**Kick-off: AC servo motor, 0.75 kW, 90 mm flange**

Machine-tool builders need this motor to turn the ball screws of horizontal feed axes. It must reverse hard all shift and know its position at power-up. We plan 12,000 a year.

**Output**
- 0.75 kW: 1.8 N m at 4,000 rpm, 8 N m peak, 5,000 rpm top speed.
- Rotor inertia 2 to 3 kg cm², to suit the axes' tuning.
- Shaft loads: 245 N radial at the tip with 147 N axial, either way. Bearings last 20,000 hours at rated speed.

**Position**
- Absolute, at least 200,000 counts a turn. The turn count survives power-off.
- Service can change the encoder without pulling the rotor.

**Fixed interfaces**
- Machine: 80 mm register for a 3 mm pilot, four M6 on a 100 mm circle. Nothing but the connectors and their seats may stand outside the 90 mm flange.
- Screw coupling: 14 h6 shaft ending 33 mm from the mounting face, 5 mm key.
- Drive: 181 V, 3.1 A continuous, 14 A peak; 5 V and a backup battery for the encoder; serial request and data pairs.
- Cables: four-way MIL-DTL-5015 plug, size 18-10, and ten-way CM10 plug, both entering from one side.

**Limits**
- 140 mm behind the mounting face, 100 mm from axis to connector mouth, 3 kg.
- Air to 40 °C, coolant splash. IP67 except at the shaft.
- Factory cost 140 euros, tested and packed.

**Who makes it**
We are a medium-sized motor maker with presses, welding, machining, grinding, moulding, winding, ovens and test bays. Suppliers offer forgings, castings of every kind, sintered parts, extrusions, sheet work, rubber, magnets, electronics and coatings.

**Design reasoning**

**Torque inside a 90 mm square**

1. **Load cases.** 1.8 N m × 419 rad/s = 754 W. The other cases are 8 N m peak, the shaft loads, continuous heat in 40 °C air, and immersion. The axis is horizontal, so there is no brake.

2. **Permanent-magnet motor, twelve teeth and ten poles, one coil round each tooth.** A distributed winding would cross several teeth and need longer ends. Here the insulators stand only 8.8 mm out of the 35 mm stack, so the bearing hubs can reach inside the winding ends. That shortens the motor.

3. **Inertia sets the rotor's diameter.** The rotor is 54.6 mm over its band in a 55.8 mm bore, with 0.6 mm of running clearance. The magnet gives 1.0 kg cm², the core 1.2 and the rest about 0.1 to 0.2, so about 2.4. A rotor 4 mm smaller would have (50.6/54.6)⁴ × 2.4 = 1.8, under the limit.

4. **One-piece stator rings.** Separate teeth could be wound fuller, but they put twelve joints into the ring that holds the 0.6 mm gap, and they add handling. The cost aim decides for a stamped ring, 100 sheets of 0.35 mm. The price is a 2.4 mm lane in each slot for the winding needle. Teeth are 7 mm wide and the yoke is 4.65 mm over each slot.

5. **Winding.** Each coil has 90 turns of 0.425 mm wire, in a star with two paths a phase. I estimate 0.63 N m/A warm: 3.1 A gives 1.95 N m. At 14 A saturation leaves about 0.6, so 8.4 N m. Induced voltage at 4,000 rpm is 0.63 × 419/√3 = 152 V; resistance adds about 6 V cold, and the inductive drop must still be worked out against 181 V. Twelve coils have 24 ends, 288,000 a year, so a ring-shaped circuit board joins them in place of hand wiring.

**Holding the rotor, hot and cold**

6. **Bearings.** Their middles lie 12 and 73 mm behind the mounting face. The front one takes 245 × 106/61 = 426 N, the rear one 181 N.
   - Front: 17 × 40 × 12, fixed both ways by a housing shoulder and a retainer, and on the shaft by a collar and a circlip.
   - Rear: 12 × 32 × 10, floating against a 50 N wave washer.
   - Life: outward thrust plus preload is 197 N. P = 0.46 × 426 + 1.6 × 197 = 511 N; (9,950/511)³ million turns at 4,000 rpm is about 31,000 hours.
   - C3 clearance, because the press fit and the warm shaft take more than half of it. The bearings' own seals don't rub, which spares the encoder heat.

7. **Retainer screws come from the front.** Only 2.5 mm lies between retainer and magnet, too little for a 3 mm screw head. The screws therefore thread into the retainer, and bonded seals close their holes.

8. **Shaft of C45.** Bending is worst in the 14.6 mm relief behind the seal's track: 245 N × 36.2 mm over 306 mm³ is 29 MPa. A notch factor of 3 makes it 87 MPa, against about 250 for C45 in rotating bending. At peak torque the key presses with 1,143 N on about 34 mm² of the keyway's flank, or 34 MPa, against a yield point above 300.

9. **One ring magnet.** Ten segments would each need placing. The ring is bonded with silicone, which gives as the steel core grows, and has an aramid band. Peak torque shears the bond by 340 N/5,460 mm² = 0.06 MPa.

**Heat out, coolant out**

10. **An extruded frame between two cast brackets.** A single casting with 1.5° of draft would lose 1.9 mm over the frame's 73 mm, from a 4 mm wall. An extrusion has none, and its corner grooves clear the mounting bolts for nothing. Aluminium is needed for mass: in cast iron, the 0.65 kg of frame and brackets would become 1.7 kg and the motor would pass 3 kg.

11. **Stator shrunk in by 0.1 mm.** At 200 °C the frame's bore opens by 82 × 23·10⁻⁶ × 180 = 0.34 mm, so the stack drops in. Epoxy holds it when the hot frame lets go. With an estimated 7.5 MPa in the seat, stress under the grooves is 7.5 × 41/3 = 103 MPa, against 170 MPa yield.

12. **Seals.** O-rings close both frame ends and both encoder joints, and gaskets close the pad and both receptacles. The housing screws stay outside the O-rings. A lip seal faces the machine.

**Position that survives power-off**

13. **Encoder on its own spindle.** A disc on the motor shaft would save two bearings. But lengths from the front bearing can add up to 0.6 mm, and only 2 mm lies between disc and board, with the reader in it. A separate spindle also lets service lift the encoder off. The cost aim favours building it from a bought disc, reader and lamp over buying it complete.

14. **Oldham coupling.** Its slider floats 1.5 mm along the axis and grips both tangs by 0.06 mm, so there is no backlash when new. What creep near 89 °C and wear leave of that grip must be worked out and tested before release. Tangs of 4 and 3 mm, 0.75 mm off centre, let it join one way only.

15. **Turn count.** A magnet in the spindle's end works two Hall latches, fed by the drive's battery. One latch can't tell which way the shaft turns, and would miscount when an unpowered axis is pushed back and forth. Two, a quarter turn apart round the magnet, pass through four states a turn, whose order tells the way. They sit on the back of the encoder board, 3 mm off the axis, where I estimate 40 mT; they switch below 10. The battery's life must still be worked out. A motor that coasts from 5,000 rpm passes 5,000/60 × 4 = 333 states a second, and the controller must strobe both latches faster than that. The current this takes has to be set against the capacity of the drive's battery, which the brief doesn't give. The model fixes neither strobe rate nor current.

**Two cables from one side**

16. **Power** enters through a hollow pad. Its leads lie there in loops. The earth lead ends at a screw in the frame, the three phase leads in a plug, which passes a 13.5 × 6.8 mm window to the winding's board. The encoder receptacle sits on the rear cover, with a plugged harness.

**Making**
- Frame: 6063-T6 extrusion, sawn, bored and drilled.
- Brackets, encoder housings, pad: A380 die castings. 12,000 a year carries the dies; walls get draft, and seats get machining stock.
- Laminations and retainer: stamped. Slot films: die-cut PET, folded hot.
- Tooth insulators: moulded PBT. Slider: moulded acetal, slots milled.
- Shafts, core, spacer: turned; bearing journals and tangs ground.
- Bought: bearings, seals, magnets, receptacles, plugs, disc, lamp, screws.

**Assembly**
1. Bond the stack; fit insulators, liners and pins; wind; add separators and board; varnish and flash-test.
2. Shrink the stator into the frame and clock it with the dog-point screw.
3. Plug in the phase leads, fix the earth terminal and screw on the pad.
4. Build and balance the rotor, then magnetise it. Clamp the front bearing in its bracket, press in the rotor and fit the circlip.
5. Guide the rotor into the stator; it pulls sideways. Fit the rear bracket, oil seal and key.
6. Drop in the slider and lower the encoder while turning the shaft.
7. Plug in the harness, store the angle offset and close the cover.

Service removes the cover, the harness plug and four screws to change the encoder, then stores the offset again.

**Check against the brief**
- 0.75 kW, 1.8 and 8 N m: to be tested; estimates 1.95 and 8.4 N m.
- 5,000 rpm: to be tested. Induced voltage is 190 V there, above 181 V, so the drive must weaken the field. The buyer must confirm that it can.
- Hard reversing all shift: not shown; the buyer's duty cycle is needed, to work out its effective current against 3.1 A.
- Inertia: met, about 2.4 against 2 to 3 kg cm².
- Shaft loads and life: met by calculation, 87 MPa against 250 and 31,000 hours against 20,000; grease life to be tested.
- 200,000 counts: to be tested; 1,024 lines × 256 steps = 262,144.
- Turn count through power-off: missed until the battery's life is worked out; counting with the two latches is to be tested.
- Encoder change: met, rear bracket and rotor stay in place.
- Mounting, shaft and plugs: met, with an 80 h7 pilot 3 mm high, 6.6 mm holes on 100 mm, a 14 h6 shaft 33 mm out, a 5 mm key, and receptacles 18-10 and CM10. Encoder contact order is still to be checked against the drive's cable, and the reader's pads against its data sheet.
- Encoder supply and serial pairs: wired in the harness; the protocol must be matched to the drive's and tested.
- Flange outline: met, 90 mm square at most beside the connectors' seats. Length: met, 126.5 of 140 mm. Connector mouth: met, 88.4 of 100 mm.
- Mass: met, 2.5 kg nominal; the pieces' estimates add up to about 2.7 kg of the 3 allowed.
- 40 °C air: to be tested, with little margin. I estimate 83 °C at the encoder against 85, and 89 °C at the coupling against 90.
- IP67: to be tested.
- 140 euros: not costed; parts, labour, test and packing must be added up before release. The one-piece stator rings, extruded frame, joining board and self-built encoder serve it.

Trade-offs: temperature is sensed on the encoder board, since the power plug has no spare contact, so it follows the winding slowly. One hazard stays open: a blocked shaft could burn the winding before the sensor warms, so the drive must also limit current over time to keep the slot films below their limit; its settings are to be worked out and tested with the shaft held before release, and may shorten the 14 A bursts, so the buyer must say how long these have to last. The PET slot films, good to about 130 °C, limit the winding before its 155 °C wire does; I estimate 106 °C. The rear bracket closes the frame's corner grooves, so the mounting bolts are tightened from the side, not with a straight key from behind.

design.py (build123d, millimetres) builds the pieces and their assembly, and ends with product, the parts list, where each made piece names the folder of its shop programs. Its other words: bodies: what moves as one, the first standing still; joins: how the copies of a body hold; joints: a tree, each at 0 in the pose drawn; loose: taken away before the rest moves; cables: drawn only; order: each copy with the way it comes from, and how far; show: about six seconds of the product at work; part_of: the larger machine; in_place: wound, tied or threaded where it sits; yearly: how many are made in a year; spec: the ratings, loads, sizes and flows of such a product; drives: what moves each axis; tools: tool points with their payload; tolerances: datums, sizes and fits that matter, by piece. Part 1 of 3:

FILE: design.py
"""AC servo motor, 0.75 kW, 90 mm flange: twelve teeth, ten poles, keyed shaft, absolute encoder.

The motor's own frame: Z along the shaft, z = 0 on the mounting face, +Y toward the receptacles.
Turned contours are lists of (diameter, z), from the free end toward the chuck.
"""
import math

from build123d import *


# Mounting face
FLANGE, FLANGE_CORNER_D, EAR_T = 90, 118, 7.5
PILOT_D, PILOT_H = 80, 3  # h7
BOLT_CIRCLE, BOLT_HOLE = 100, 6.6  # for four M6 bolts

# Housings, front to rear
FRONT_T, FRAME_L, REAR_T, BASE_T, COVER_L = 10, 73, 6.5, 7.5, 29.5
FRAME_Z = -FRONT_T
REAR_Z = FRAME_Z - FRAME_L
BASE_Z = REAR_Z - REAR_T
COVER_Z = BASE_Z - BASE_T
BODY_CORNER_D = 106
GROOVE_R, GROOVE_FLARE = 6, 32  # corner grooves that clear the mounting bolts
ENCODER_FLATS, ENCODER_CORNER_D, ENCODER_CORNER_R = 85, 103, 3
COVER_D, COVER_FLANGE_T, COVER_EDGE_R = 78, 6.5, 2
COVER_WALL = 2.5
SEAM = 0.6  # the V between encoder base and cover

# Die castings
DRAFT, CORE_DRAFT, CAST_R, ROOT_R = 1.5, 3, 1, 0.6
STOCK, PARTING_STOCK = 0.5, 0.8  # machining stock; the gate is turned off with that of the parting face
WEB_T, RIB_T = 3.5, 2.5

# Spigots and their O-rings
LEAD_IN, SPIGOT_PLAY = 0.5, 0.03
FRONT_SPIGOT_D, REAR_SPIGOT_D, SPIGOT_L, SPIGOT_WALL = 81, 83, 5, 3.5
ENCODER_SPIGOT_D, ENCODER_SPIGOT_L = 74, 2.5
CORD, GLAND_DEPTH, GLAND_W, GLAND_AT = 1.5, 1.15, 2, 1.2
DOWEL_AT, DOWEL_D, DOWEL_L, DOWEL_HOLE, DOWEL_OUT = (-19, -40), 2, 20, 2.3, 3  # clocks frame, rear bracket, base and cover

# Screws: each housing has four, set round like a pinwheel
CLEAR = {3: 3.4, 4: 4.5}
BRACKET_SCREW_AT, BRACKET_SCREW_L = (-26, 39.7), 12
NOTCH_X, NOTCH_W, NOTCH_R, NOTCH_DEPTH = -25.5, 11, 4.5, 5
COUNTERBORE_D, COUNTERBORE_DEPTH, FRAME_THREAD_L = 8, 4.2, 11
FRONT_POCKETS, POCKET_DEPTH = [((22.5, 39.4), 12.5, 4.6, -20), ((-16.6, 41), 3.8, 3.2, 10)], 7.5  # middle, length, width, slant
BASE_SCREW_AT, BASE_NOTCH_R = (30.5, 37.5), 3.4
COVER_SCREW_AT, ENCODER_SCREW_L = (-27.5, 36), 14
WASHER_D, WASHER_BORE, WASHER_T = 5.6, 3.1, 1  # DIN 7980, captive on the screws of encoder and receptacles

# Sealed, greased bearings (bore, outside, width, inner ring's outside) and what locates them
FRONT_BEARING, REAR_BEARING, ENCODER_BEARING = (17, 40, 12, 24.4), (12, 32, 10, 18.4), (6, 15, 5, 8.9)
FRONT_BEARING_Z, REAR_BEARING_Z = -6, -68  # their front faces
JOURNAL_OVER, SPINDLE_OVER = 0.006, 0.003  # k5; the bearings have C3 clearance, of which this fit and the warm shafts take more than half
SHAFT_CIRCLIP = dict(groove=16.2, slot=1.1, edge=1.2, t=1, lug=3.8, back=2.3, hole=1.7, gap=3.3)  # DIN 471 17 x 1: it bears 3.4 kN of thrust into the motor
ENCODER_CIRCLIP = dict(groove=5.7, slot=0.8, edge=0.5, t=0.7, lug=2.7, back=1.3, hole=1.2, gap=1.5)  # DIN 471 6 x 0.7
SEAL_BORE, SEAL_D, SEAL_W, SEAL_SEAT_L, SEAL_STOP_D = 15, 30, 7, 7.3, 27
SEAL_HUB_D, FRONT_HUB_D, FRONT_WEB_Z = 38, 47, -1
RETAINER_D, RETAINER_BORE, RETAINER_T = 53, 35, 3
RETAINER_CIRCLE, RETAINER_BOSS_D, RETAINER_SCREW_L = 47, 6.5, 20
RETAINER_Z = FRONT_BEARING_Z - FRONT_BEARING[2]
FRONT_HUB_Z = RETAINER_Z + 0.15  # short of the bearing, so that the retainer clamps the narrowest ring too
BONDED_D, BONDED_BORE, BONDED_T, SPOT_FACE_D = 7.5, 3.6, 1, 8  # bonded seals M3 shut the holes of the retainer's screws
WAVE_D, WAVE_BORE, WAVE_T, WAVE_H = 31.6, 26.4, 0.4, 1.6
WAVE_FREE, WAVE_BITE = 3, 0.2  # from its free height it presses with 50 N; it is drawn a little into the bearing
SHIM_D, SHIM_BORE, SHIM_T = 31.7, 22, 0.5
REAR_FLOOR = REAR_BEARING_Z - REAR_BEARING[2] - WAVE_H - SHIM_T - REAR_Z
REAR_HUB_D, REAR_HUB_H = 38.5, 15.5

# Stator: a one-piece ring, needle-wound through its slot openings
TEETH, STATOR_D, STATOR_BORE = 12, 82, 55.8
SHRINK_FIT = 0.1  # in H6 it grips to 100 C at the least; a film of 180 C epoxy in the seat holds the stack and carries its heat beyond that
LAMINATION_T, LAMINATIONS = 0.35, 100
STACK_L = LAMINATION_T * LAMINATIONS
STACK_Z = -24.5  # its front face
STACK_MID = STACK_Z - STACK_L / 2
TOOTH_W, TIP_X, YOKE_T, SLOT_OPENING, SLOT_R = 7, 29, 4.6, 2.5, 0.5
SLOT_BOTTOM = STATOR_D / 2 - YOKE_T  # flat from tooth to tooth
SLOT_ANGLE = 180 / TEETH  # from a tooth's middle to a slot's
TOOTH_ANGLES = [45 + k * 360 / TEETH for k in range(TEETH)]  # the slot between coils 2 and 3 lies under the pad
PEGS, PEG_X, PEG_HOLE, PEG_D, PEG_L = 4, 39, 1.6, 1.4, 1.5  # behind teeth and near the rim, where the yoke carries least flux
STATOR_KEY_AT, STATOR_KEY_L, DOG_D, DOG_L = (-10.5, -53), 5, 2.5, 1.25  # x, z; a dog point in a groove of the stack clocks the socket to the frame's window
DOG_GROOVE_W, DOG_GROOVE_Y = 2.6, 38.9  # behind the middle of a tooth
FILM_T, LINER_OUT, SEPARATOR_OUT, SEPARATOR_LAP = 0.25, 2.4, 5, 2.4  # every way from wire to iron, and from coil to coil, is 2.4 long or more
DRUM_T, DRUM_R, CHEEK_W, CHEEK_H = 3.2, 0.8, 12.6, 6.8
WALL_H, LEDGE_H, LEDGE_W, INSULATOR_D = 8.8, 7.2, 7.6, 80
PIN_AT, PIN_D, PIN_L, PIN_SEAT, PIN_GRIP, PIN_CHAMFER = (38.3, 2.2), 1, 7, 3, 0.01, 0.2
WIRE_D, TURNS = 0.425, 90  # grade 2, 0.488 over its enamel
NEEDLE_LANE, COIL_PLAY = 2.4, 0.1
RATED_VOLTS, RATED_AMPS = 181, 3.1
PIN_ANGLE = math.degrees(math.atan2(PIN_AT[1], PIN_AT[0]))
WINDING = [("U", 1, 2), ("U", 8, 7), ("V", 4, 3), ("V", 9, 10), ("W", 5, 6), ("W", 12, 11)]  # phase, forward coil, reversed coil
BOARD_T, RING_BOARD_D, RING_BOARD_BORE, RING_BOARD_HOLE = 1.6, 80, 43.6, 1.4
RING_BOARD_Z = STACK_Z - STACK_L - WALL_H - BOARD_T

# The winding's socket (AMASS MR30PW, keyed), which faces a window in the frame
PHASE_Y, PHASE_WAYS, PHASE_PIN_D, PHASE_HOLE = 24.3, {"U": 3.5, "V": 0, "W": -3.5}, 1.6, 1.8  # the row of its pins, and the x of each
PHASE_W, PHASE_H, PHASE_BACK, PHASE_MOUTH = 11.5, 5.2, 4.2, 13.2  # back and mouth are counted from the pins
ANCHOR_AT, ANCHOR_D, ANCHOR_HOLE, PHASE_TAIL_L = (6.5, 10), 0.8, 1, 2.6
NOSE_W, NOSE_H, NOSE_L, NOSE_KEY, PHASE_PLUG_L = 9.9, 3.6, 6.5, 1, 10
WINDOW_Z, WINDOW_W, WINDOW_L, WINDOW_R = RING_BOARD_Z - PHASE_H / 2, 13.5, 6.8, 2.2
EARTH_AT, EARTH_SCREW_L, LUG_T, LUG_L, LUG_AXIS = (8, -53), 6, 0.8, 12, 1.75  # x, z
EARTH_WASHER = (7, 4.1, 1.2)  # DIN 7980
LEAD_D = 1.6

# Rotor
SHAFT_D, SHAFT_OUT, SHAFT_END_L = 14, 33, 25  # h6
KEY_W, KEY_L, KEY_SEAT, KEY_Z = 5, 20, 3, 20  # DIN 6885 A
KEYWAY_W = KEY_W - 0.02  # P9
END_THREAD, END_THREAD_L, END_CENTRE_D = 4, 10, 5.5  # M4, to draw a hub on without a hammer
COLLAR_D, CORE_SEAT_D, CORE_FIT, NECK_D = 23, 20, 0.045, 17
STUB_D, STUB_Z, CENTRE_D = 10, -79, 1.8
RELIEF_W, RELIEF_DEPTH = 1.5, 0.2  # grinding reliefs
POLES, MAGNET_D, MAGNET_BORE, MAGNET_L, MAGNET_EDGE, BAND_T = 10, 54, 47, 37, 0.3, 0.3  # one radial ring
CORE_D, LIP_D, LIP_L, CORE_RECESS_D, CORE_RECESS_L = MAGNET_BORE - 0.2, 49, 1, 32, 9  # the lip stops the magnet
PUTTY_T, PUTTY_L, PUTTY_ARC = 3, 5, 60
CAP_MOUTH, CAP_END, CAP_D, CAP_WALL, CAP_DOME = 10.5, 56.5, 16, 0.4, 6
RING_Z, RING_W, RING_TURNS = 15, 3, [(1.6, -7), (2.1, 14)]  # each turn's thickness and tilt

# The encoder's Oldham coupling. Its tangs differ in width and stand off centre, and the rear bracket guides the slider: it goes together one way only
MOTOR_TANG_W, ENCODER_TANG_W, TANG_L, TANG_OFFSET = 4, 3, 4.4, 0.75
SLIDER_D, SLIDER_WEB, SLIDER_FLOAT, GUIDE_D = 10.5, 1.2, 0.75, 11.5  # the float on each side
SLIDER_GRIP = 0.06  # the slots are milled so much under their tangs, and stay tight when hot: the encoder has no backlash
TANG_BAND, SLOT_BAND = 0.005, 0.01  # plus or minus, on each flank; the tangs are ground
SLIDER_L = 2 * TANG_L + SLIDER_WEB
SLIDER_Z = STUB_Z - SLIDER_FLOAT - SLIDER_L / 2

# Encoder
BASE_WEB_Z, BASE_WEB_T, BASE_HUB_D, BASE_FLOOR, BASE_LIP_D = -1, 3, 20.5, -2.5, 12.6
SPACER_D, SPACER_BORE, SPACER_L = 8, 6.1, 1.2  # between the inner rings
PRELOAD_D, PRELOAD_BORE, PRELOAD_T, PRELOAD_FREE = 14.6, 12.4, 0.2, 1.9  # the wave washer between the outer rings: 12 N
BASE_SEAT_D = ENCODER_BEARING[1] + 0.02  # the outer rings slide in, and are bonded while that washer holds them apart
BEARING_PAIR_L = 2 * ENCODER_BEARING[2] + SPACER_L
BASE_HUB_Z = BASE_FLOOR - BEARING_PAIR_L
SPINDLE_Z = BASE_Z + BASE_HUB_Z  # the encoder shaft's shoulder
SPINDLE_L = SLIDER_Z - SLIDER_L / 2 - SLIDER_FLOAT + TANG_L - SPINDLE_Z
SHOULDER_D, SHOULDER_L, TABLE_D, TABLE_T = 8, 1.8, 18, 1.5
DISC_D, DISC_BORE, DISC_T, DISC_PLAY = 42, 10, 1, 0.1  # within this play the track is centred to 0.005 under a microscope, before the glue is cured
DISC_Z = SPINDLE_Z - SHOULDER_L - TABLE_T - DISC_T
TURN_MAGNET_D, TURN_MAGNET_T, TURN_MAGNET_SEAT = 6, 2.5, 6.05  # magnetised across; two Hall latches on the board count its turns
LATCH_R, LATCH_ANGLES = 3, (45, 135)  # a quarter turn apart, so that their order tells which way the shaft turns
TRACK_AT, LAMP_D, LAMP_L, LAMP_BOSS_Z, LAMP_SEAT = (0, -17.6), 4.7, 8, -10, 2.5
LAMP_PITCH, LAMP_SLOT_W, LAMP_SLOT_L = 2.54, 2, 10  # its leads leave the can's base through a slot in the boss
LAMP_Z = BASE_Z + LAMP_BOSS_Z + LAMP_SEAT
POST_R, POST_ANGLES, POST_D, POST_Z = 27.5, (35, 145, 235), 6.5, -20
BOARD_DOWEL_D, BOARD_DOWEL_L, BOARD_DOWEL_HOLE, BOARD_DOWEL_SLOT = 2.5, 8, 2.55, 3.1  # two more posts, whose dowels place the board by a hole and a slot
BOARD_DOWEL_BORE, BOARD_DOWEL_DRILL, BOARD_DOWEL_SEAT = 2.48, 2.3, 6  # H7, under the m6 dowels: nothing but this fit keeps them in
ENCODER_BOARD_D, BOARD_HOLE = 64, 3.2
BOARD_Z = BASE_Z + POST_Z - BOARD_T  # the side with the parts
HEADER_AT, LAMP_HEADER_AT, HEADER_PITCH, SOCKET, PLUG = (0, 13), (0, -26), 1.25, (3.2, 4.2, 4.1), (1.2, 2.8, 6.2)  # JST GH: length beyond its ways, width, height
PLUG_GRIP, PLUG_FLOOR = 0.02, 1
HARNESS, LAMP_WAYS = ["+5V", "GND", "BAT", "REQ_P", "REQ_N", "DATA_P", "DATA_N", "SHIELD"], ["LAMP_A", "GND"]
SHORT_SCREW_L, SHORT_THREAD_L = 8, 7.5

# Power receptacle, MIL-DTL-5015 shell size 18, and its pad
POWER_Z, PAD_W, PAD_L, PAD_T, PAD_R, PAD_SCREWS = -61, 55, 36, 3, 3, (44, 26)
TOWER_W, TOWER_H = 34.2, 19.5
CHAMBER_W, CHAMBER_R = 30, 12
GASKET_T, SQUEEZE = 0.5, 0.8  # gaskets are screwed down to 0.8 of their thickness
POWER_GASKET_T, PAD_THREAD_L, POWER_THREAD_L = 1, 5.5, 9
POWER_PLATE, POWER_PLATE_T, POWER_PLATE_R, POWER_SCREWS, POWER_SCREW_L = 35, 3.2, 3.5, 27, 12
POWER_BOW, POWER_BOW_T, POWER_KEY_W, POWER_RING_D, POWER_RING_GROOVE = 1.8, 1.2, 1, 23.6, 0.8
POWER_BARREL_D, POWER_BARREL_H, POWER_BORE = 28.6, 22.3, 24.6  # thread 1 1/8-18 UNEF
POWER_INSERT_D, POWER_INSERT_H, POWER_BACK_D, POWER_BACK_L = 20.5, 6, 24, 7
POWER_PIN_D, POWER_PIN_H, POWER_TAIL_L = 2.4, 19, 11
POWER_PINS = {"U": (-3.1, -3.1), "V": (-3.1, 3.1), "W": (3.1, 3.1), "earth": (3.1, -3.1)}  # A, B, C, D of insert 18-10: clockwise from the key, seen on the pins
PAD_Y = FLANGE / 2 + POWER_GASKET_T * SQUEEZE
POWER_Y = PAD_Y + TOWER_H + POWER_GASKET_T * SQUEEZE

# Encoder receptacle, ten pins, and its boss on the cover
SIGNAL_Z, SIGNAL_Y, SIGNAL_PLATE, SIGNAL_PLATE_T, SIGNAL_SCREWS, SIGNAL_SCREW_L = -113.2, 48.5, 23.5, 2.5, 17.3, 10
SIGNAL_BARREL_D, SIGNAL_BARREL_H, SIGNAL_BORE = 14.5, 10, 12.2
SIGNAL_INSERT_D, SIGNAL_INSERT_H, SIGNAL_BACK_D, SIGNAL_BACK_L = 9.8, 3.5, 12, 6
SIGNAL_PIN_D, SIGNAL_PIN_H, SIGNAL_TAIL_L = 0.8, 7.5, 9
SIGNAL_PINS = [(1.2 * k, y) for k, y in [(-3, 0), (-2, 2.1), (-2, -2.1), (-1, 0), (1, 0), (2, 2.1), (2, -2.1), (3, 0), (0, 2.1), (0, -2.1)]]
BOSS_W, BOSS_HOLE, BOSS_THREAD_L = 23.5, 15.5, 7
BOSS_Y, BOSS_Z = SIGNAL_Y - GASKET_T * SQUEEZE, SIGNAL_Z - COVER_Z

UP = (Align.CENTER, Align.CENTER, Align.MIN)
DOWN = (Align.CENTER, Align.CENTER, Align.MAX)


def lean(height, angle=DRAFT):
    """What a drafted wall leans in over its height."""
    return height * math.tan(math.radians(angle))


def polar(radius, angle):
    return radius * math.cos(math.radians(angle)), radius * math.sin(math.radians(angle))


def pinwheel(point):
    x, y = point
    return [(x, y), (-y, x), (-x, -y), (y, -x)]


def corners(width, length):
    return [(sx * width / 2, sy * length / 2) for sx, sy in ((1, 1), (-1, 1), (-1, -1), (1, -1))]


BOLT_HOLES = pinwheel(polar(BOLT_CIRCLE / 2, 45))
RETAINER_HOLES = [polar(RETAINER_CIRCLE / 2, 30 + 120 * k) for k in range(3)]
POSTS, DOWEL_POSTS = [polar(POST_R, angle) for angle in POST_ANGLES], [(POST_R, 0), (-POST_R, 0)]
LATCHES = [polar(LATCH_R, angle) for angle in LATCH_ANGLES]
COIL_PINS = [[polar(math.hypot(*PIN_AT), angle + side * PIN_ANGLE) for side in (1, -1)] for angle in TOOTH_ANGLES]  # start, end
TERMINALS = {phase: (x, PHASE_Y) for phase, x in PHASE_WAYS.items()}
ANCHORS = [(side * ANCHOR_AT[0], PHASE_Y + ANCHOR_AT[1]) for side in (1, -1)]


def half_section(points, rounded=()):
    """The half section through (diameter, z) points; the corners whose numbers are listed get the casting radius."""
    with BuildSketch(Plane.XZ) as section:
        with BuildLine():
            Polyline(*[(d / 2, z) for d, z in points], close=True)
        make_face()
        if rounded:
            fillet([section.vertices().sort_by_distance((points[k][0] / 2, points[k][1], 0))[0] for k in rounded], CAST_R)
    return section.sketch


def turned_off(contour):
    """The half section of what an outside cut takes: all that lies beyond the contour."""
    (d0, z0), (_, z1) = contour[0], contour[-1]
    free = z0 + math.copysign(2, z0 - z1)
    return half_section([(d0, free), *contour, (2 * FLANGE, z1), (2 * FLANGE, free)])


def bored_out(contour):
    """The half section of what a boring cut takes: all that lies within the contour."""
    return half_section([(0, contour[0][1]), *contour, (0, contour[-1][1])])


def outline(flats, corner_d, z, grow=0, grooves=False, corner_r=0):
    """A housing's outline at height z: a square whose corners are cut by a circle."""
    with BuildSketch(Plane.XY.offset(z)) as shape:
        Rectangle(flats + 2 * grow, flats + 2 * grow)
        Circle(corner_d / 2 + grow, mode=Mode.INTERSECT)
        if corner_r:
            fillet(shape.vertices(), corner_r)
        if grooves:
            add(groove_outlines(GROOVE_R - grow), mode=Mode.SUBTRACT)
    return shape.sketch


def groove_outlines(radius):
    x, y = polar(radius, 90 + GROOVE_FLARE)
    dx, dy = polar(3 * GROOVE_R, GROOVE_FLARE)
    with BuildSketch() as groove:
        with BuildLine():
            ThreePointArc((x, y), (-radius, 0), (x, -y))
            Polyline((x, -y), (x + dx, -y - dy), (x + dx, y + dy), (x, y))
        make_face()
    with BuildSketch() as grooves:
        with PolarLocations(BOLT_CIRCLE / 2, 4, 45):
            add(groove.sketch)
    return grooves.sketch


def spigot_contour(d, root, way, length=SPIGOT_L):
    """A spigot that stands on the face at z = root and points up (way 1) or down (-1), from its rim to that face."""
    tip, size = root + way * length, d - SPIGOT_PLAY
    return [(d - 2 * SPIGOT_WALL - 2, tip), (size - 2 * LEAD_IN, tip), (size, tip - way * LEAD_IN), (size, root), (BODY_CORNER_D + 4, root)]


def gland(d, root, way):
    """The O-ring groove in such a spigot: its diameter and its two flanks."""
    return d - 2 * GLAND_DEPTH, root + way * GLAND_AT, root + way * (GLAND_AT + GLAND_W)


def groove_section(d, z0, z1, to):
    return half_section([(d, z0), (to, z0), (to, z1), (d, z1)])


def register_contour(face, way):
    """The bore that takes an encoder spigot, with the O-ring's room at its mouth; way: into the piece."""
    d, room, floor = ENCODER_SPIGOT_D, ENCODER_SPIGOT_D + 2 * GLAND_W, face + way * GLAND_DEPTH
    depth = face + way * (ENCODER_SPIGOT_L + 1)
    return [(room, face), (room, floor), (d + 0.6, floor), (d, floor + way * 0.3), (d, depth), (d - 4, depth)]


def roots(part, z, d0, d1):
    """The edges at level z between two diameters, where ribs and bosses meet their web."""
    return [edge for edge in part.edges().filter_by(Plane.XY) if abs((p := edge @ 0.5).Z - z) < 0.01 and d0 < 2 * math.hypot(p.X, p.Y) < d1]


def ribs(d0, d1, z, height):
    """Six radial ribs between two diameters, with draft and a radius at the root; they rise from z, or hang from it if height is negative."""
    way, half = math.copysign(1, height), RIB_T / 2
    side = [(half + 2 * ROOT_R, -way * STOCK), (half + 2 * ROOT_R, 0), (half, 0), (half - lean(abs(height), CORE_DRAFT), height)]
    with BuildPart() as rib:
        with BuildSketch(Plane.YZ.offset(d0 / 2)) as section:
            with BuildLine():
                Polyline(*side, *[(-y, h) for y, h in side[::-1]], close=True)
            make_face()
            fillet([v for v in section.vertices() if abs(abs(v.X) - half) < 0.001], ROOT_R)
        extrude(amount=(d1 - d0) / 2, dir=(1, 0, 0))
    return [Pos(0, 0, z) * Rot(0, 0, 60 * k) * rib.part for k in range(6)]


def discs(points, d, z):
    with BuildSketch(Plane.XY.offset(z)) as spots:
        with Locations(*points):
            Circle(d / 2)
    return spots.sketch


# ---- Front bracket: z = 0 on the mounting face
PILOT_CUT = [(PILOT_D - 10, PILOT_H), (PILOT_D - 2 * LEAD_IN, PILOT_H), (PILOT_D, PILOT_H - LEAD_IN), (PILOT_D, 0), (FLANGE_CORNER_D + 4, 0)]
SEAL_CUT = [(SEAL_HUB_D + 2, PILOT_H), (SEAL_D + 2 * LEAD_IN, PILOT_H), (SEAL_D, PILOT_H - 2 * LEAD_IN), (SEAL_D, PILOT_H - SEAL_SEAT_L), (SEAL_STOP_D - 1, PILOT_H - SEAL_SEAT_L)]
FRONT_SPIGOT_CUT = spigot_contour(FRONT_SPIGOT_D, FRAME_Z, -1)
FRONT_GLAND = gland(FRONT_SPIGOT_D, FRAME_Z, -1)
FRONT_SEAT_CUT = [(RETAINER_D + 3, FRONT_HUB_Z), (FRONT_BEARING[1] + 2 * LEAD_IN, FRONT_HUB_Z), (FRONT_BEARING[1], FRONT_HUB_Z + LEAD_IN),
                  (FRONT_BEARING[1], FRONT_BEARING_Z), (RETAINER_BORE, FRONT_BEARING_Z), (RETAINER_BORE, FRONT_BEARING_Z + STOCK), (SEAL_STOP_D - 1, FRONT_BEARING_Z + STOCK)]
FRONT_LIP_Z = FRONT_BEARING_Z - STOCK


def bracket_notches():
    """What sinks the bracket's screws below the mounting face."""
    with BuildPart() as notches:
        with BuildSketch(Plane.XY.offset(-NOTCH_DEPTH)):
            for k, middle in enumerate(pinwheel((NOTCH_X, BRACKET_SCREW_AT[1] + NOTCH_R))):
                with Locations(middle):
                    RectangleRounded(NOTCH_W, 4 * NOTCH_R, NOTCH_R, rotation=90 * k)
        extrude(amount=NOTCH_DEPTH + PARTING_STOCK, taper=-CORE_DRAFT)
        fillet(notches.edges().group_by(Axis.Z)[0], ROOT_R)
    return notches.part


def bracket_pockets(z):
    """Pockets under the frame's end keep the walls even"""
    with BuildPart() as pockets:
        with BuildSketch(Plane.XY.offset(z)):
            for k in range(4):
                for middle, length, width, slant in FRONT_POCKETS:
                    with Locations(pinwheel(middle)[k]):
                        SlotOverall(length, width, rotation=90 * k + slant)
        extrude(amount=POCKET_DEPTH, taper=CORE_DRAFT)
        fillet(pockets.edges().group_by(Axis.Z)[-1], ROOT_R)
    return pockets.part


def front_bracket_casting():
    top, back, hub_end, web = PILOT_H + STOCK, FRAME_Z - STOCK, FRONT_HUB_Z - STOCK, FRONT_WEB_Z - WEB_T
    tip, pilot, spigot, rim = back - SPIGOT_L, PILOT_D + 2 * STOCK, FRONT_SPIGOT_D + 2 * STOCK, FRONT_SPIGOT_D - 2 * SPIGOT_WALL
    seal, seat, stop = SEAL_D - 2 * STOCK, FRONT_BEARING[1] - STOCK, PILOT_H - SEAL_SEAT_L + STOCK
    with BuildPart() as casting:
        extrude(outline(FLANGE, FLANGE_CORNER_D, PARTING_STOCK, lean(PARTING_STOCK)), amount=EAR_T + PARTING_STOCK, dir=(0, 0, -1), taper=DRAFT)
        extrude(outline(FLANGE, BODY_CORNER_D, -EAR_T, -lean(EAR_T), grooves=True), amount=-back - EAR_T, dir=(0, 0, -1), taper=DRAFT)
        fillet(roots(casting, -EAR_T, PILOT_D, BODY_CORNER_D - 1), CAST_R)
        Cylinder(PILOT_D / 2 - 1, 2 * FRONT_T + 4, mode=Mode.SUBTRACT)
        revolve(half_section([
            (seal, top), (SEAL_HUB_D, top), (SEAL_HUB_D + 0.5, FRONT_WEB_Z), (rim - 0.5, FRONT_WEB_Z), (rim, top), (pilot, top), (pilot + 0.2, PARTING_STOCK),
            (pilot + 3, PARTING_STOCK), (spigot + 2.5, back), (spigot + 0.3, back), (spigot, tip), (rim + 1, tip), (rim, web), (FRONT_HUB_D + 1.4, web), (FRONT_HUB_D, hub_end),
            (seat, hub_end), (seat - 1, FRONT_LIP_Z), (SEAL_STOP_D, FRONT_LIP_Z), (SEAL_STOP_D + 0.3, stop), (seal - 0.7, stop)], rounded=(2, 3, 6, 9, 12, 13, 16)), Axis.Z)
        # ribs in the pilot's hollow, and bosses for the retainer's screws
        add(ribs(SEAL_HUB_D - 2, rim + 2, FRONT_WEB_Z, PILOT_H - FRONT_WEB_Z - 1))
        extrude(discs(RETAINER_HOLES, RETAINER_BOSS_D + 2 * lean(web - hub_end), web), amount=web - hub_end, dir=(0, 0, -1), taper=DRAFT)
        add(bracket_notches(), mode=Mode.SUBTRACT)
        add(bracket_pockets(back), mode=Mode.SUBTRACT)
    return casting.part


def make_front_bracket():
    with BuildPart() as bracket:
        add(front_bracket_casting())
        for section in (turned_off(PILOT_CUT), turned_off(FRONT_SPIGOT_CUT), groove_section(*FRONT_GLAND, FLANGE),
                        bored_out([(SEAL_HUB_D + 2, PILOT_H + 1), *SEAL_CUT]), bored_out([(RETAINER_D + 3, RETAINER_Z - 1), *FRONT_SEAT_CUT])):
            revolve(section, Axis.Z, mode=Mode.SUBTRACT)
        extrude(discs(RETAINER_HOLES, SPOT_FACE_D, FRONT_WEB_Z - BONDED_T), amount=PILOT_H, mode=Mode.SUBTRACT)
        for points, d in ((BOLT_HOLES, BOLT_HOLE), (pinwheel(BRACKET_SCREW_AT), CLEAR[4]), (RETAINER_HOLES, CLEAR[3])):
            with Locations(*points):
                Hole(d / 2)
    return bracket.part


# ---- Frame: z = 0 on its front end
STATOR_STOP = STACK_Z - FRAME_Z
FRAME_BORE_CUT = [(REAR_SPIGOT_D + 2 * LEAD_IN, -FRAME_L), (REAR_SPIGOT_D, -FRAME_L + 2 * LEAD_IN), (REAR_SPIGOT_D, STATOR_STOP - STACK_L - 3), (STATOR_D, STATOR_STOP - STACK_L - 1),
                  (STATOR_D, STATOR_STOP), (FRONT_SPIGOT_D, STATOR_STOP), (FRONT_SPIGOT_D, 0)]
FRAME_RELIEF = (STATOR_D + 2 * RELIEF_DEPTH, STATOR_STOP, STATOR_STOP - RELIEF_W)
FRAME_MOUTH_CUT = [(FRONT_SPIGOT_D + 2 * LEAD_IN, 0), (FRONT_SPIGOT_D, -2 * LEAD_IN)]
PAD_HOLES = [(x, POWER_Z - FRAME_Z + along) for x, along in corners(*PAD_SCREWS)]  # x, z
WALL_HOLES = [(x, z - FRAME_Z) for x, z in (STATOR_KEY_AT, EARTH_AT)]


def frame_profile():
    return outline(FLANGE, BODY_CORNER_D, 0, grooves=True)


def make_frame():
    with BuildPart() as frame:
        extrude(frame_profile(), amount=FRAME_L, dir=(0, 0, -1))
        for section in (bored_out(FRAME_BORE_CUT), bored_out(FRAME_MOUTH_CUT), groove_section(*FRAME_RELIEF, FRONT_SPIGOT_D - 1)):
            revolve(section, Axis.Z, mode=Mode.SUBTRACT)
        for z, way in ((0, -1), (-FRAME_L, 1)):
            extrude(discs(pinwheel(BRACKET_SCREW_AT), 4, z), amount=FRAME_THREAD_L, dir=(0, 0, way), mode=Mode.SUBTRACT)
        extrude(discs([DOWEL_AT], DOWEL_HOLE, -FRAME_L), amount=DOWEL_OUT + 1, mode=Mode.SUBTRACT)
        # the pad's screw holes, the window for the plug, and the threads of the stator's key and the earth screw
        with BuildSketch(Plane.XZ.offset(-FLANGE / 2)):
            with Locations(*PAD_HOLES):
                Circle(3 / 2)
        extrude(amount=PAD_THREAD_L, mode=Mode.SUBTRACT)
        with BuildSketch(Plane.XZ.offset(-FLANGE / 2)):
            with Locations((0, WINDOW_Z - FRAME_Z)):
                RectangleRounded(WINDOW_W, WINDOW_L, WINDOW_R)
            with Locations(*WALL_HOLES):
                Circle(4 / 2)
        extrude(amount=6, mode=Mode.SUBTRACT)
    return frame.part


# ---- Rear bracket: z = 0 where it seats on the frame
REAR_SPIGOT_CUT = spigot_contour(REAR_SPIGOT_D, 0, 1)
REAR_GLAND = gland(REAR_SPIGOT_D, 0, 1)
REAR_SEAT_CUT = [(REAR_HUB_D + 2, REAR_HUB_H), (REAR_BEARING[1] + 2 * LEAD_IN, REAR_HUB_H), (REAR_BEARING[1], REAR_HUB_H - LEAD_IN), (REAR_BEARING[1], REAR_FLOOR), (SHIM_BORE - 1, REAR_FLOOR)]
REAR_REGISTER_CUT = register_contour(-REAR_T, 1)
REAR_WEB_Z = REAR_FLOOR - WEB_T
REAR_GUIDE_CUT = [(GUIDE_D + 2 * LEAD_IN, REAR_WEB_Z), (GUIDE_D, REAR_WEB_Z + LEAD_IN), (GUIDE_D, REAR_FLOOR)]
CAST_GUIDE_D = GUIDE_D - 2 * STOCK


def rear_bracket_casting():
    back, top, tip = -REAR_T - STOCK, REAR_HUB_H + STOCK, SPIGOT_L + STOCK
    spigot, rim, register, seat = REAR_SPIGOT_D + 2 * STOCK, REAR_SPIGOT_D - 2 * SPIGOT_WALL, ENCODER_SPIGOT_D - 2 * STOCK, REAR_BEARING[1] - STOCK
    with BuildPart() as casting:
        extrude(outline(FLANGE, BODY_CORNER_D, PARTING_STOCK, lean(PARTING_STOCK)), amount=PARTING_STOCK - back, dir=(0, 0, -1), taper=DRAFT)
        Cylinder(rim / 2 + 1, 4 * REAR_T, mode=Mode.SUBTRACT)
        revolve(half_section([
            (seat, top), (REAR_HUB_D, top), (REAR_HUB_D + 1.2, REAR_FLOOR), (rim - 0.2, REAR_FLOOR), (rim, tip), (spigot, tip), (spigot + 0.3, PARTING_STOCK),
            (spigot + 3, PARTING_STOCK), (spigot, back), (register, back), (register - 0.7, REAR_WEB_Z), (CAST_GUIDE_D + 0.4, REAR_WEB_Z), (CAST_GUIDE_D, REAR_FLOOR - STOCK),
            (SHIM_BORE - 0.3, REAR_FLOOR - STOCK), (SHIM_BORE, REAR_FLOOR + STOCK), (seat - 1, REAR_FLOOR + STOCK)], rounded=(2, 3, 6, 10, 15)), Axis.Z)
        # ribs behind the web
        add(ribs(SHIM_BORE + 4, register + 2, REAR_WEB_Z, -2))
    return casting.part


def make_rear_bracket():
    with BuildPart() as bracket:
        add(rear_bracket_casting())
        for section in (turned_off(REAR_SPIGOT_CUT), groove_section(*REAR_GLAND, FLANGE), bored_out([(REAR_HUB_D + 2, REAR_HUB_H + 1), *REAR_SEAT_CUT]),
                        groove_section(0, -REAR_T, -REAR_T - 1, 2 * FLANGE), bored_out(REAR_REGISTER_CUT), bored_out(REAR_GUIDE_CUT)):
            revolve(section, Axis.Z, mode=Mode.SUBTRACT)
        extrude(discs(pinwheel(BRACKET_SCREW_AT), COUNTERBORE_D, -REAR_T), amount=COUNTERBORE_DEPTH, mode=Mode.SUBTRACT)
        for points, d in ((pinwheel(BRACKET_SCREW_AT), CLEAR[4]), (pinwheel(BASE_SCREW_AT), 3), ([DOWEL_AT], DOWEL_D)):
            with Locations(*points):
                Hole(d / 2)
    return bracket.part


# ---- Encoder base: z = 0 where it seats on the rear bracket
BASE_FRONT_CUT = spigot_contour(ENCODER_SPIGOT_D, 0, 1, ENCODER_SPIGOT_L)
BASE_REAR_CUT = spigot_contour(ENCODER_SPIGOT_D, -BASE_T, -1, ENCODER_SPIGOT_L)
BASE_SEAT_CUT = [(BASE_SEAT_D + 2 * LEAD_IN, BASE_HUB_Z), (BASE_SEAT_D, BASE_HUB_Z + LEAD_IN), (BASE_SEAT_D, BASE_FLOOR), (BASE_LIP_D - 0.5, BASE_FLOOR)]


def encoder_base_casting():
    back, web, tip = -BASE_T - STOCK, BASE_WEB_Z - BASE_WEB_T, ENCODER_SPIGOT_L + STOCK
    spigot, rim, seat = ENCODER_SPIGOT_D + 2 * STOCK, ENCODER_SPIGOT_D - 5, ENCODER_BEARING[1] - STOCK
    with BuildPart() as casting:
        extrude(outline(ENCODER_FLATS, ENCODER_CORNER_D, PARTING_STOCK, lean(PARTING_STOCK), corner_r=ENCODER_CORNER_R), amount=PARTING_STOCK - back, dir=(0, 0, -1), taper=DRAFT)
        chamfer(casting.faces().sort_by(Axis.Z)[0].edges(), SEAM + STOCK)
        Cylinder(rim / 2 + 1, 4 * BASE_T, mode=Mode.SUBTRACT)
        revolve(half_section([
            (BASE_LIP_D + 0.2, BASE_WEB_Z), (rim - 0.4, BASE_WEB_Z), (rim, tip), (spigot, tip), (spigot + 0.2, PARTING_STOCK), (spigot + 3, PARTING_STOCK),
            (spigot + 3, back), (spigot + 0.2, back), (spigot, -BASE_T - tip),
            (rim, -BASE_T - tip), (rim - 0.7, web), (BASE_HUB_D + 1, web), (BASE_HUB_D, BASE_HUB_Z), (seat, BASE_HUB_Z), (seat - 1, BASE_FLOOR - STOCK), (BASE_LIP_D, BASE_FLOOR - STOCK)],
            rounded=(1, 4, 7, 10, 11)), Axis.Z)
        # the board's posts, and the lamp's boss with the slot for its leads
        height = web - POST_Z + STOCK
        extrude(discs(POSTS + DOWEL_POSTS, POST_D + 2 * lean(height), web), amount=height, dir=(0, 0, -1), taper=DRAFT)
        extrude(discs([TRACK_AT], LAMP_D + 3.3, web), amount=web - LAMP_BOSS_Z, dir=(0, 0, -1), taper=CORE_DRAFT)
        fillet(roots(casting, web, BASE_HUB_D + 4, rim - 4), CAST_R)
        with BuildSketch(Plane.XY.offset(web)):
            with Locations((TRACK_AT[0], TRACK_AT[1] + (LAMP_PITCH + LAMP_SLOT_W / 2 - LAMP_SLOT_L) / 2)):
                SlotOverall(LAMP_SLOT_L, LAMP_SLOT_W, rotation=90)
        extrude(amount=LAMP_BOSS_Z - web, taper=-DRAFT, mode=Mode.SUBTRACT)
    return casting.part


def make_encoder_base():
    with BuildPart() as base:
        add(encoder_base_casting())
        for section in (turned_off(BASE_FRONT_CUT), turned_off(BASE_REAR_CUT), bored_out(BASE_SEAT_CUT), groove_section(0, POST_Z, POST_Z - 1, FLANGE)):
            revolve(section, Axis.Z, mode=Mode.SUBTRACT)
        extrude(discs(POSTS, 3, POST_Z), amount=SHORT_THREAD_L, mode=Mode.SUBTRACT)
        for d, depth in ((BOARD_DOWEL_BORE, BOARD_DOWEL_SEAT), (BOARD_DOWEL_DRILL, BOARD_DOWEL_SEAT + 1)):
            extrude(discs(DOWEL_POSTS, d, POST_Z), amount=depth, mode=Mode.SUBTRACT)
        extrude(discs([TRACK_AT], LAMP_D, LAMP_BOSS_Z), amount=LAMP_SEAT, mode=Mode.SUBTRACT)
        for points, d in ((pinwheel(BASE_SCREW_AT), CLEAR[3]), (pinwheel(COVER_SCREW_AT), 3), ([DOWEL_AT], DOWEL_HOLE)):
            with Locations(*points):
                Hole(d / 2)
    return base.part


# ---- Encoder cover: z = 0 where it seats on the base
COVER_REGISTER_CUT = register_contour(0, -1)
BOSS_HOLES = [(x, BOSS_Z + along) for x, along in corners(SIGNAL_SCREWS, SIGNAL_SCREWS)]  # x, z
COVER_DOWEL_DEPTH = DOWEL_L - DOWEL_OUT - REAR_T - BASE_T + 1


def cover_room():
    mouth, floor = ENCODER_SPIGOT_D - STOCK, COVER_WALL - COVER_L
    return half_section([(0, PARTING_STOCK), (mouth, PARTING_STOCK), (mouth - 2 * lean(COVER_L), floor), (0, floor)], rounded=(2,))


def encoder_cover_casting():
    drum, front = COVER_L - COVER_FLANGE_T, BOSS_Z + BOSS_W / 2
    with BuildPart() as casting:
        extrude(outline(ENCODER_FLATS, ENCODER_CORNER_D, PARTING_STOCK, lean(PARTING_STOCK), corner_r=ENCODER_CORNER_R), amount=PARTING_STOCK + COVER_FLANGE_T, dir=(0, 0, -1), taper=DRAFT)
        extrude(discs([(0, 0)], COVER_D + lean(drum, 1), -COVER_FLANGE_T), amount=drum, dir=(0, 0, -1), taper=1)
        fillet(casting.edges().sort_by(Axis.Z)[0], COVER_EDGE_R)
        fillet(roots(casting, -COVER_FLANGE_T, COVER_D, COVER_D + 1), ROOT_R)
        # the receptacle's boss, cored by a slide
        with BuildSketch(Plane.XY.offset(front)):
            with Locations((0, BOSS_Y + 2 * STOCK)):
                Rectangle(BOSS_W, 15, align=(Align.CENTER, Align.MAX))
        extrude(amount=-BOSS_W, taper=1)
        with BuildSketch(Plane.YZ):
            Polygon((ENCODER_FLATS / 2, front), (ENCODER_FLATS / 2 + 8, front - lean(8, CORE_DRAFT)), (ENCODER_FLATS / 2 + 8, front), align=None)
        extrude(amount=BOSS_W, both=True, mode=Mode.SUBTRACT)
        with BuildSketch(Plane.XZ.offset(-BOSS_Y - 2)):
            with Locations((0, BOSS_Z)):
                Circle(BOSS_HOLE / 2 + 0.2)
        extrude(amount=17, taper=CORE_DRAFT, mode=Mode.SUBTRACT)
        revolve(cover_room(), Axis.Z, mode=Mode.SUBTRACT)
        # notches for the heads of the base's screws
        with BuildSketch(Plane.XY.offset(PARTING_STOCK)):
            for k, (x, y) in enumerate(pinwheel(BASE_SCREW_AT)):
                way = 50 + 90 * k
                with Locations(Vector(x, y) + polar(BASE_NOTCH_R, way)):
                    SlotCenterToCenter(2 * BASE_NOTCH_R, 2 * BASE_NOTCH_R, rotation=way)
        extrude(amount=-PARTING_STOCK - COVER_FLANGE_T, taper=-DRAFT, mode=Mode.SUBTRACT)
    return casting.part


def make_encoder_cover():
    with BuildPart() as cover:
        add(encoder_cover_casting())
        for section in (groove_section(0, 0, 1, 2 * FLANGE), bored_out(COVER_REGISTER_CUT)):
            revolve(section, Axis.Z, mode=Mode.SUBTRACT)
        with Locations(*pinwheel(COVER_SCREW_AT)):
            Hole(CLEAR[3] / 2)
        extrude(discs([DOWEL_AT], DOWEL_HOLE, 0), amount=COVER_DOWEL_DEPTH, dir=(0, 0, -1), mode=Mode.SUBTRACT)
        with BuildSketch(Plane.XZ.offset(-BOSS_Y)):
            Rectangle(FLANGE, FLANGE)
        extrude(amount=-2, mode=Mode.SUBTRACT)
        with BuildSketch(Plane.XZ.offset(-BOSS_Y)):
            with Locations(*BOSS_HOLES):
                Circle(3 / 2)
        extrude(amount=BOSS_THREAD_L, mode=Mode.SUBTRACT)
    return cover.part


# ---- Receptacle pad: z = 0 on its underside
def chamber_outline(z):
    """It has its size at the pad's underside, and narrows with the core's draft."""
    less = lean(z, 2)
    with BuildSketch(Plane.XY.offset(z)) as shape:
        RectangleRounded(CHAMBER_W - 2 * less, CHAMBER_W - 2 * less, CHAMBER_R - less)
    return shape.sketch


def receptacle_pad_casting():
    with BuildPart() as casting:
        with BuildSketch(Plane.XY.offset(-PARTING_STOCK)):
            RectangleRounded(PAD_W, PAD_L, PAD_R)
        extrude(amount=PARTING_STOCK + PAD_T, taper=DRAFT)
        with BuildSketch(Plane.XY.offset(PAD_T)):
            RectangleRounded(TOWER_W, TOWER_W, PAD_R)
        extrude(amount=TOWER_H - PAD_T + STOCK, taper=1)
        fillet(casting.faces().filter_by(Plane.XY).sort_by(Axis.Z)[1].inner_wires()[0].edges(), ROOT_R)
        loft([chamber_outline(z) for z in (-2 * PARTING_STOCK, TOWER_H + 2 * STOCK)], ruled=True, mode=Mode.SUBTRACT)
    return casting.part


def make_receptacle_pad():
    with BuildPart() as pad:
        add(receptacle_pad_casting())
        Box(FLANGE, FLANGE, TOWER_H, align=UP, mode=Mode.INTERSECT)
        with Locations(*corners(*PAD_SCREWS)):
            Hole(CLEAR[3] / 2)
        extrude(discs(corners(POWER_SCREWS, POWER_SCREWS), 3, TOWER_H), amount=POWER_THREAD_L, dir=(0, 0, -1), mode=Mode.SUBTRACT)
    return pad.part


def make_gasket(width, length, hole, screws, thickness):
    with BuildPart() as gasket:
        with BuildSketch():
            RectangleRounded(width, length, PAD_R)
            Circle(hole / 2, mode=Mode.SUBTRACT)
            with Locations(*corners(*screws)):
                Circle(CLEAR[3] / 2, mode=Mode.SUBTRACT)
        extrude(amount=thickness)
    return gasket.part


def make_pad_gasket():
    """A flat frame round the pad's chamber"""
    with BuildPart() as gasket:
        with BuildSketch():
            RectangleRounded(PAD_W, PAD_L, PAD_R)
            add(chamber_outline(0), mode=Mode.SUBTRACT)
            with Locations(*corners(*PAD_SCREWS)):
                Circle(CLEAR[3] / 2, mode=Mode.SUBTRACT)
        extrude(amount=POWER_GASKET_T)
    return gasket.part


def make_bearing_retainer():
    """Its three screws are tightened to 0.6 N m"""
    with BuildPart() as retainer:
        with BuildSketch():
            Circle(RETAINER_D / 2)
            Circle(RETAINER_BORE / 2, mode=Mode.SUBTRACT)
            with Locations(*RETAINER_HOLES):
                Circle(3 / 2, mode=Mode.SUBTRACT)
        extrude(amount=RETAINER_T)
    return retainer.part


# ---- Stator: the motor's axis at the origin; one tooth lies along +x, or for the films one slot
SLOT_COS = math.cos(math.radians(SLOT_ANGLE))
SLOT_ANGLES = [(2 * k + 1) * SLOT_ANGLE for k in range(TEETH)]
FOLD_R = SLOT_R - FILM_T / 2  # in the middle of the film


def turned(point, angle):
    return tuple(Vector(point).rotate(Axis.Z, angle))[:2]


def lane_y(x, width):
    """How far from a tooth's middle, at x, the edge of a lane lies that runs down the middle of the slot."""
    return lean(x, SLOT_ANGLE) - width / 2 / SLOT_COS


def bottom_x(y, less=0):
    """How far along a tooth, at y from its middle, the slot's bottom lies, or a face so much short of it."""
    return (SLOT_BOTTOM - less) / SLOT_COS - lean(y, SLOT_ANGLE)


def round_slot(flank):
    """Points on a tooth's flank down to the bottom of the slot, and their mirror images on the next tooth; the slot lies along +x."""
    side = [turned(point, -SLOT_ANGLE) for point in flank]
    return [*side, *[(x, -y) for x, y in side[::-1]]]


LIP_Y, YOKE_X = lane_y(TIP_X, SLOT_OPENING), bottom_x(TOOTH_W / 2)
SLOT_CORNERS = round_slot([(TIP_X - 3, lane_y(TIP_X - 3, SLOT_OPENING)), (TIP_X, LIP_Y), (TIP_X, TOOTH_W / 2), (YOKE_X, TOOTH_W / 2)])
DOG_GROOVE = [turned((STATOR_KEY_AT[0] + x, DOG_GROOVE_Y + 1 + y), -TOOTH_ANGLES[0]) for x, y in corners(DOG_GROOVE_W, 2)]

def make_stator_lamination():
    with BuildSketch() as slot:
        with BuildLine():
            FilletPolyline(*SLOT_CORNERS, radius=SLOT_R)
            Line(SLOT_CORNERS[-1], SLOT_CORNERS[0])
        make_face()
    with BuildPart() as lamination:
        with BuildSketch():
            Circle((STATOR_D + SHRINK_FIT) / 2)
            Circle(STATOR_BORE / 2, mode=Mode.SUBTRACT)
            with PolarLocations(0, TEETH, SLOT_ANGLE):
                add(slot.sketch, mode=Mode.SUBTRACT)
            with PolarLocations(PEG_X, PEGS):
                Circle(PEG_HOLE / 2, mode=Mode.SUBTRACT)
            Polygon(*DOG_GROOVE, align=None, mode=Mode.SUBTRACT)
        extrude(amount=LAMINATION_T)
    return lamination.part


def slot_liner_path():
    """The middle of the film: over both teeth's lips and flanks, and the whole yoke between them."""
    tip, flank = TIP_X + FILM_T / 2, (TOOTH_W + FILM_T) / 2
    with BuildLine() as path:
        FilletPolyline(*round_slot([(tip, LIP_Y), (tip, flank), (bottom_x(flank, FILM_T / 2), flank)]), radius=FOLD_R)
    return path.wire()


def phase_separator_path():
    """The middle of the film: a hairpin that fills the needle's lane between two coils, on two feet that lap the liner and shut the slot."""
    foot, lane, crown = TIP_X + 1.5 * FILM_T, NEEDLE_LANE - FILM_T, SLOT_BOTTOM - FILM_T - NEEDLE_LANE / 2
    with BuildLine() as path:
        FilletPolyline(*[turned((foot, y), -SLOT_ANGLE) for y in (LIP_Y - SEPARATOR_LAP, lane_y(foot, lane))], (crown, -lane / 2), radius=FOLD_R)
        mirror(about=Plane.XZ)
        CenterArc((crown, 0), lane / 2, -90, 180)
    return path.wire()


def folded_film(path, out):
    """A film that stands so far out of the stack at each end."""
    with BuildPart() as film:
        with BuildSketch():
            trace(path, line_width=FILM_T)
        extrude(amount=STACK_L / 2 + out, both=True)
    return film.part


def make_slot_liner():
    return folded_film(slot_liner_path(), LINER_OUT)


def make_phase_separator():
    return folded_film(phase_separator_path(), SEPARATOR_OUT)


def make_tooth_insulator():
    """z = 0 on the end of the stack. A ring wall, which carries the terminal pins; from it, over each tooth, a drum for the wire and a cheek.
    The liners' ends lie against drum, cheek and wall."""
    draft = 0.75
    with BuildPart() as tooth:
        with BuildSketch(Plane.YZ.offset(TIP_X - 0.5)) as drum:
            Rectangle(TOOTH_W, DRUM_T, align=(Align.CENTER, Align.MIN))
            fillet(drum.vertices().group_by(Axis.Y)[-1], DRUM_R)
        extrude(amount=YOKE_X - TIP_X + 1)
        with BuildSketch():
            with Locations((TIP_X, 0)):
                Rectangle(3, CHEEK_W, align=(Align.MAX, Align.CENTER))
        extrude(amount=CHEEK_H, taper=draft)
    with BuildPart() as insulator:
        extrude(discs([(0, 0)], INSULATOR_D, 0), amount=WALL_H, taper=draft)
        with BuildSketch():
            RegularPolygon(YOKE_X, TEETH, major_radius=False, rotation=SLOT_ANGLE)
            RegularPolygon(SLOT_BOTTOM, TEETH, major_radius=False, mode=Mode.INTERSECT)
        extrude(amount=WALL_H, taper=-draft, mode=Mode.SUBTRACT)
        with PolarLocations(0, TEETH):
            add(tooth.part)
        extrude(discs([(0, 0)], STATOR_BORE, 0), amount=WALL_H, taper=-draft, mode=Mode.SUBTRACT)
        with BuildSketch(Plane.XY.offset(LEDGE_H)):
            with PolarLocations(PIN_AT[0], TEETH):
                Rectangle(6, LEDGE_W)
        extrude(amount=WALL_H - LEDGE_H, taper=-CORE_DRAFT, mode=Mode.SUBTRACT)
        extrude(discs([turned(pin, -TOOTH_ANGLES[0]) for pair in COIL_PINS for pin in pair], PIN_D - PIN_GRIP, LEDGE_H), amount=-PIN_SEAT, mode=Mode.SUBTRACT)
        extrude(discs(pinwheel((PEG_X, 0)), PEG_D, 0), amount=PEG_L, dir=(0, 0, -1), taper=CORE_DRAFT)
    return insulator.part


def make_coil():
    """The turns, drawn as one body about the middle of the stack, and the two tails wrapped round their pins"""
    x0, flank, less = TIP_X + 2 * FILM_T + COIL_PLAY, TOOTH_W / 2 + FILM_T, FILM_T + COIL_PLAY
    widest = turned((SLOT_BOTTOM - less, -NEEDLE_LANE / 2), SLOT_ANGLE)
    ledge, pins = -STACK_L / 2 - LEDGE_H, [PIN_AT, (PIN_AT[0], -PIN_AT[1])]
    with BuildSketch(Plane.YZ.offset(x0)) as first_turn:
        RectangleRounded(2 * flank, STACK_L + 2 * DRUM_T, DRUM_R)
    with BuildPart() as coil:
        with BuildSketch() as section:
            Polygon((x0, flank), (bottom_x(flank, less), flank), widest, (x0, lane_y(x0, NEEDLE_LANE)), align=None)
            fillet(section.vertices(), WIRE_D / 2)
        sweep(path=first_turn.sketch.wire())
        with BuildSketch(Plane.YZ.offset(PIN_AT[0])):
            with Locations(*[(y, ledge - WIRE_D / 2 - 0.05) for _, y in pins]):
                Circle(WIRE_D / 2)
        extrude(amount=-4.5)
        extrude(discs(pins, PIN_D + 2 * WIRE_D, ledge), amount=2 * WIRE_D, dir=(0, 0, -1))
        extrude(discs(pins, PIN_D + 0.04, ledge), amount=2 * WIRE_D, dir=(0, 0, -1), mode=Mode.SUBTRACT)
    return coil.part


def make_terminal_pin():
    with BuildPart() as pin:
        Cylinder(PIN_D / 2, PIN_L, align=UP)
        chamfer(pin.edges().filter_by(GeomType.CIRCLE), PIN_CHAMFER)
    return pin.part


def make_connection_board():
    with BuildPart() as board:
        with BuildSketch():
            Circle(RING_BOARD_D / 2)
            Circle(RING_BOARD_BORE / 2, mode=Mode.SUBTRACT)
            for points, d in (([pin for pair in COIL_PINS for pin in pair], RING_BOARD_HOLE), (TERMINALS.values(), PHASE_HOLE), (ANCHORS, ANCHOR_HOLE)):
                with Locations(*points):
                    Circle(d / 2, mode=Mode.SUBTRACT)
        extrude(amount=BOARD_T)
    return board.part


def nose_outline(grip=0):
    """The plug's nose at the socket's mouth; two cut corners key it."""
    with BuildSketch(Plane.XZ.offset(-PHASE_MOUTH)) as nose:
        with Locations((0, PHASE_H / 2)):
            Rectangle(NOSE_W + grip, NOSE_H)
        chamfer(nose.vertices().group_by(Axis.Y)[-1], NOSE_KEY)
    return nose.sketch


def make_phase_socket():
    """z = 0 on the board, the origin at its middle pin, its mouth toward +y. Housing and contacts are drawn in one"""
    pins = [(x, 0) for x in PHASE_WAYS.values()]
    with BuildPart() as socket:
        with Locations((0, PHASE_BACK, 0)):
            Box(PHASE_W, PHASE_MOUTH - PHASE_BACK, PHASE_H, align=(Align.CENTER, Align.MIN, Align.MIN))
        extrude(discs(pins, PHASE_PIN_D, -PHASE_TAIL_L), amount=PHASE_TAIL_L + (PHASE_H + PHASE_PIN_D) / 2)
        with Locations(*[(x, 0, PHASE_H / 2) for x, _ in pins]):
            Box(PHASE_PIN_D - 0.2, PHASE_BACK, PHASE_PIN_D - 0.2, align=(Align.CENTER, Align.MIN, Align.CENTER))
        with Locations((0, ANCHOR_AT[1], 0)):
            Box(2 * ANCHOR_AT[0] + 1, 2, PHASE_H / 2, align=UP)
        extrude(discs([ANCHOR_AT, (-ANCHOR_AT[0], ANCHOR_AT[1])], ANCHOR_D, 0), amount=-BOARD_T)
        extrude(nose_outline(), amount=NOSE_L, mode=Mode.SUBTRACT)
    return socket.part


def make_phase_plug():
    """It has the socket's origin."""
    with BuildPart() as plug:
        with Locations((0, PHASE_MOUTH, PHASE_H / 2)):
            Box(PHASE_W, PHASE_PLUG_L, PHASE_H - 0.2, align=(Align.CENTER, Align.MIN, Align.CENTER))
        chamfer(plug.edges().filter_by(Axis.Y), 0.5)
        extrude(nose_outline(PLUG_GRIP), amount=NOSE_L - 0.3)
    return plug.part


# ---- Rotor: the shaft has the motor's z
CORE_L, CORE_Z = MAGNET_L + LIP_L, STACK_MID - LIP_L / 2  # its middle
CORE_WEB_L = CORE_L - 2 * CORE_RECESS_L
COLLAR_Z = CORE_Z + CORE_WEB_L / 2
TANG_Z = STUB_Z - TANG_L
SHAFT_GROOVE = (SHAFT_CIRCLIP["groove"], FRONT_BEARING_Z, FRONT_BEARING_Z + SHAFT_CIRCLIP["slot"])
JOURNAL_Z = SHAFT_GROOVE[2] + SHAFT_CIRCLIP["edge"] + LEAD_IN
END_HOLE = [(END_CENTRE_D, SHAFT_OUT), (END_THREAD, SHAFT_OUT - (END_CENTRE_D - END_THREAD) / 2), (END_THREAD, SHAFT_OUT - END_THREAD_L)]
# each step of the shaft, from its end to the collar: diameter, z of the shoulder behind it, whether it is ground
FRONT_STEPS = [(SHAFT_D, SHAFT_OUT - SHAFT_END_L, True), (SEAL_BORE, JOURNAL_Z, True), (FRONT_BEARING[0] + JOURNAL_OVER, RETAINER_Z, True)]
REAR_STEPS = [(STUB_D, REAR_BEARING_Z - REAR_BEARING[2], False), (REAR_BEARING[0] + JOURNAL_OVER, REAR_BEARING_Z, True),
              (NECK_D, COLLAR_Z - CORE_WEB_L, False), (CORE_SEAT_D + CORE_FIT, COLLAR_Z, True)]


def shaft_contour(steps, end, grind=0):
    """The shaft from one end to its collar, with a lead-in at each step and grinding stock where it is asked for."""
    way, points, z = math.copysign(1, steps[0][1] - end), [], end
    for d, shoulder, ground in [*steps, (COLLAR_D, None, False)]:
        over = grind * ground
        if points and d - points[-1][0] <= 2 * LEAD_IN:  # a low step is all cone, which eases the seal's lip on
            points += [(d + 2 * over, z + way * 3 * (LEAD_IN + over))]
        else:
            points += [(d - 2 * LEAD_IN, z), (d + 2 * over, z + way * (LEAD_IN + over))]
        points += [] if shoulder is None else [(d + 2 * over, shoulder)]
        z = shoulder
    return points


def shaft_reliefs(steps, way):
    """The relief before each ground shoulder: its diameter and its two flanks."""
    return [(round(d) - 2 * RELIEF_DEPTH, z, z - way * RELIEF_W) for d, z, ground in steps if ground]


def make_shaft():
    with BuildPart() as shaft:
        revolve(half_section([(0, SHAFT_OUT), *shaft_contour(FRONT_STEPS, SHAFT_OUT),
                              *shaft_contour(REAR_STEPS, TANG_Z)[::-1], (CENTRE_D, TANG_Z), (0, TANG_Z + CENTRE_D / 2)]), Axis.Z)
        revolve(bored_out(END_HOLE), Axis.Z, mode=Mode.SUBTRACT)
        for d, z0, z1 in [*shaft_reliefs(FRONT_STEPS, -1), *shaft_reliefs(REAR_STEPS, 1), SHAFT_GROOVE]:
            revolve(groove_section(d, z0, z1, d + 1), Axis.Z, mode=Mode.SUBTRACT)
        with BuildSketch(Plane.XZ.offset(KEY_SEAT - SHAFT_D / 2)):
            with Locations((0, KEY_Z)):
                SlotOverall(KEY_L, KEYWAY_W, rotation=90)
        extrude(amount=-KEY_W, mode=Mode.SUBTRACT)
        # the tang that drives the encoder's coupling
        with Locations(*[(0, TANG_OFFSET + side * (MOTOR_TANG_W + STUB_D) / 2, STUB_Z) for side in (1, -1)]):
            Box(2 * STUB_D, STUB_D, TANG_L, align=DOWN, mode=Mode.SUBTRACT)
    return shaft.part
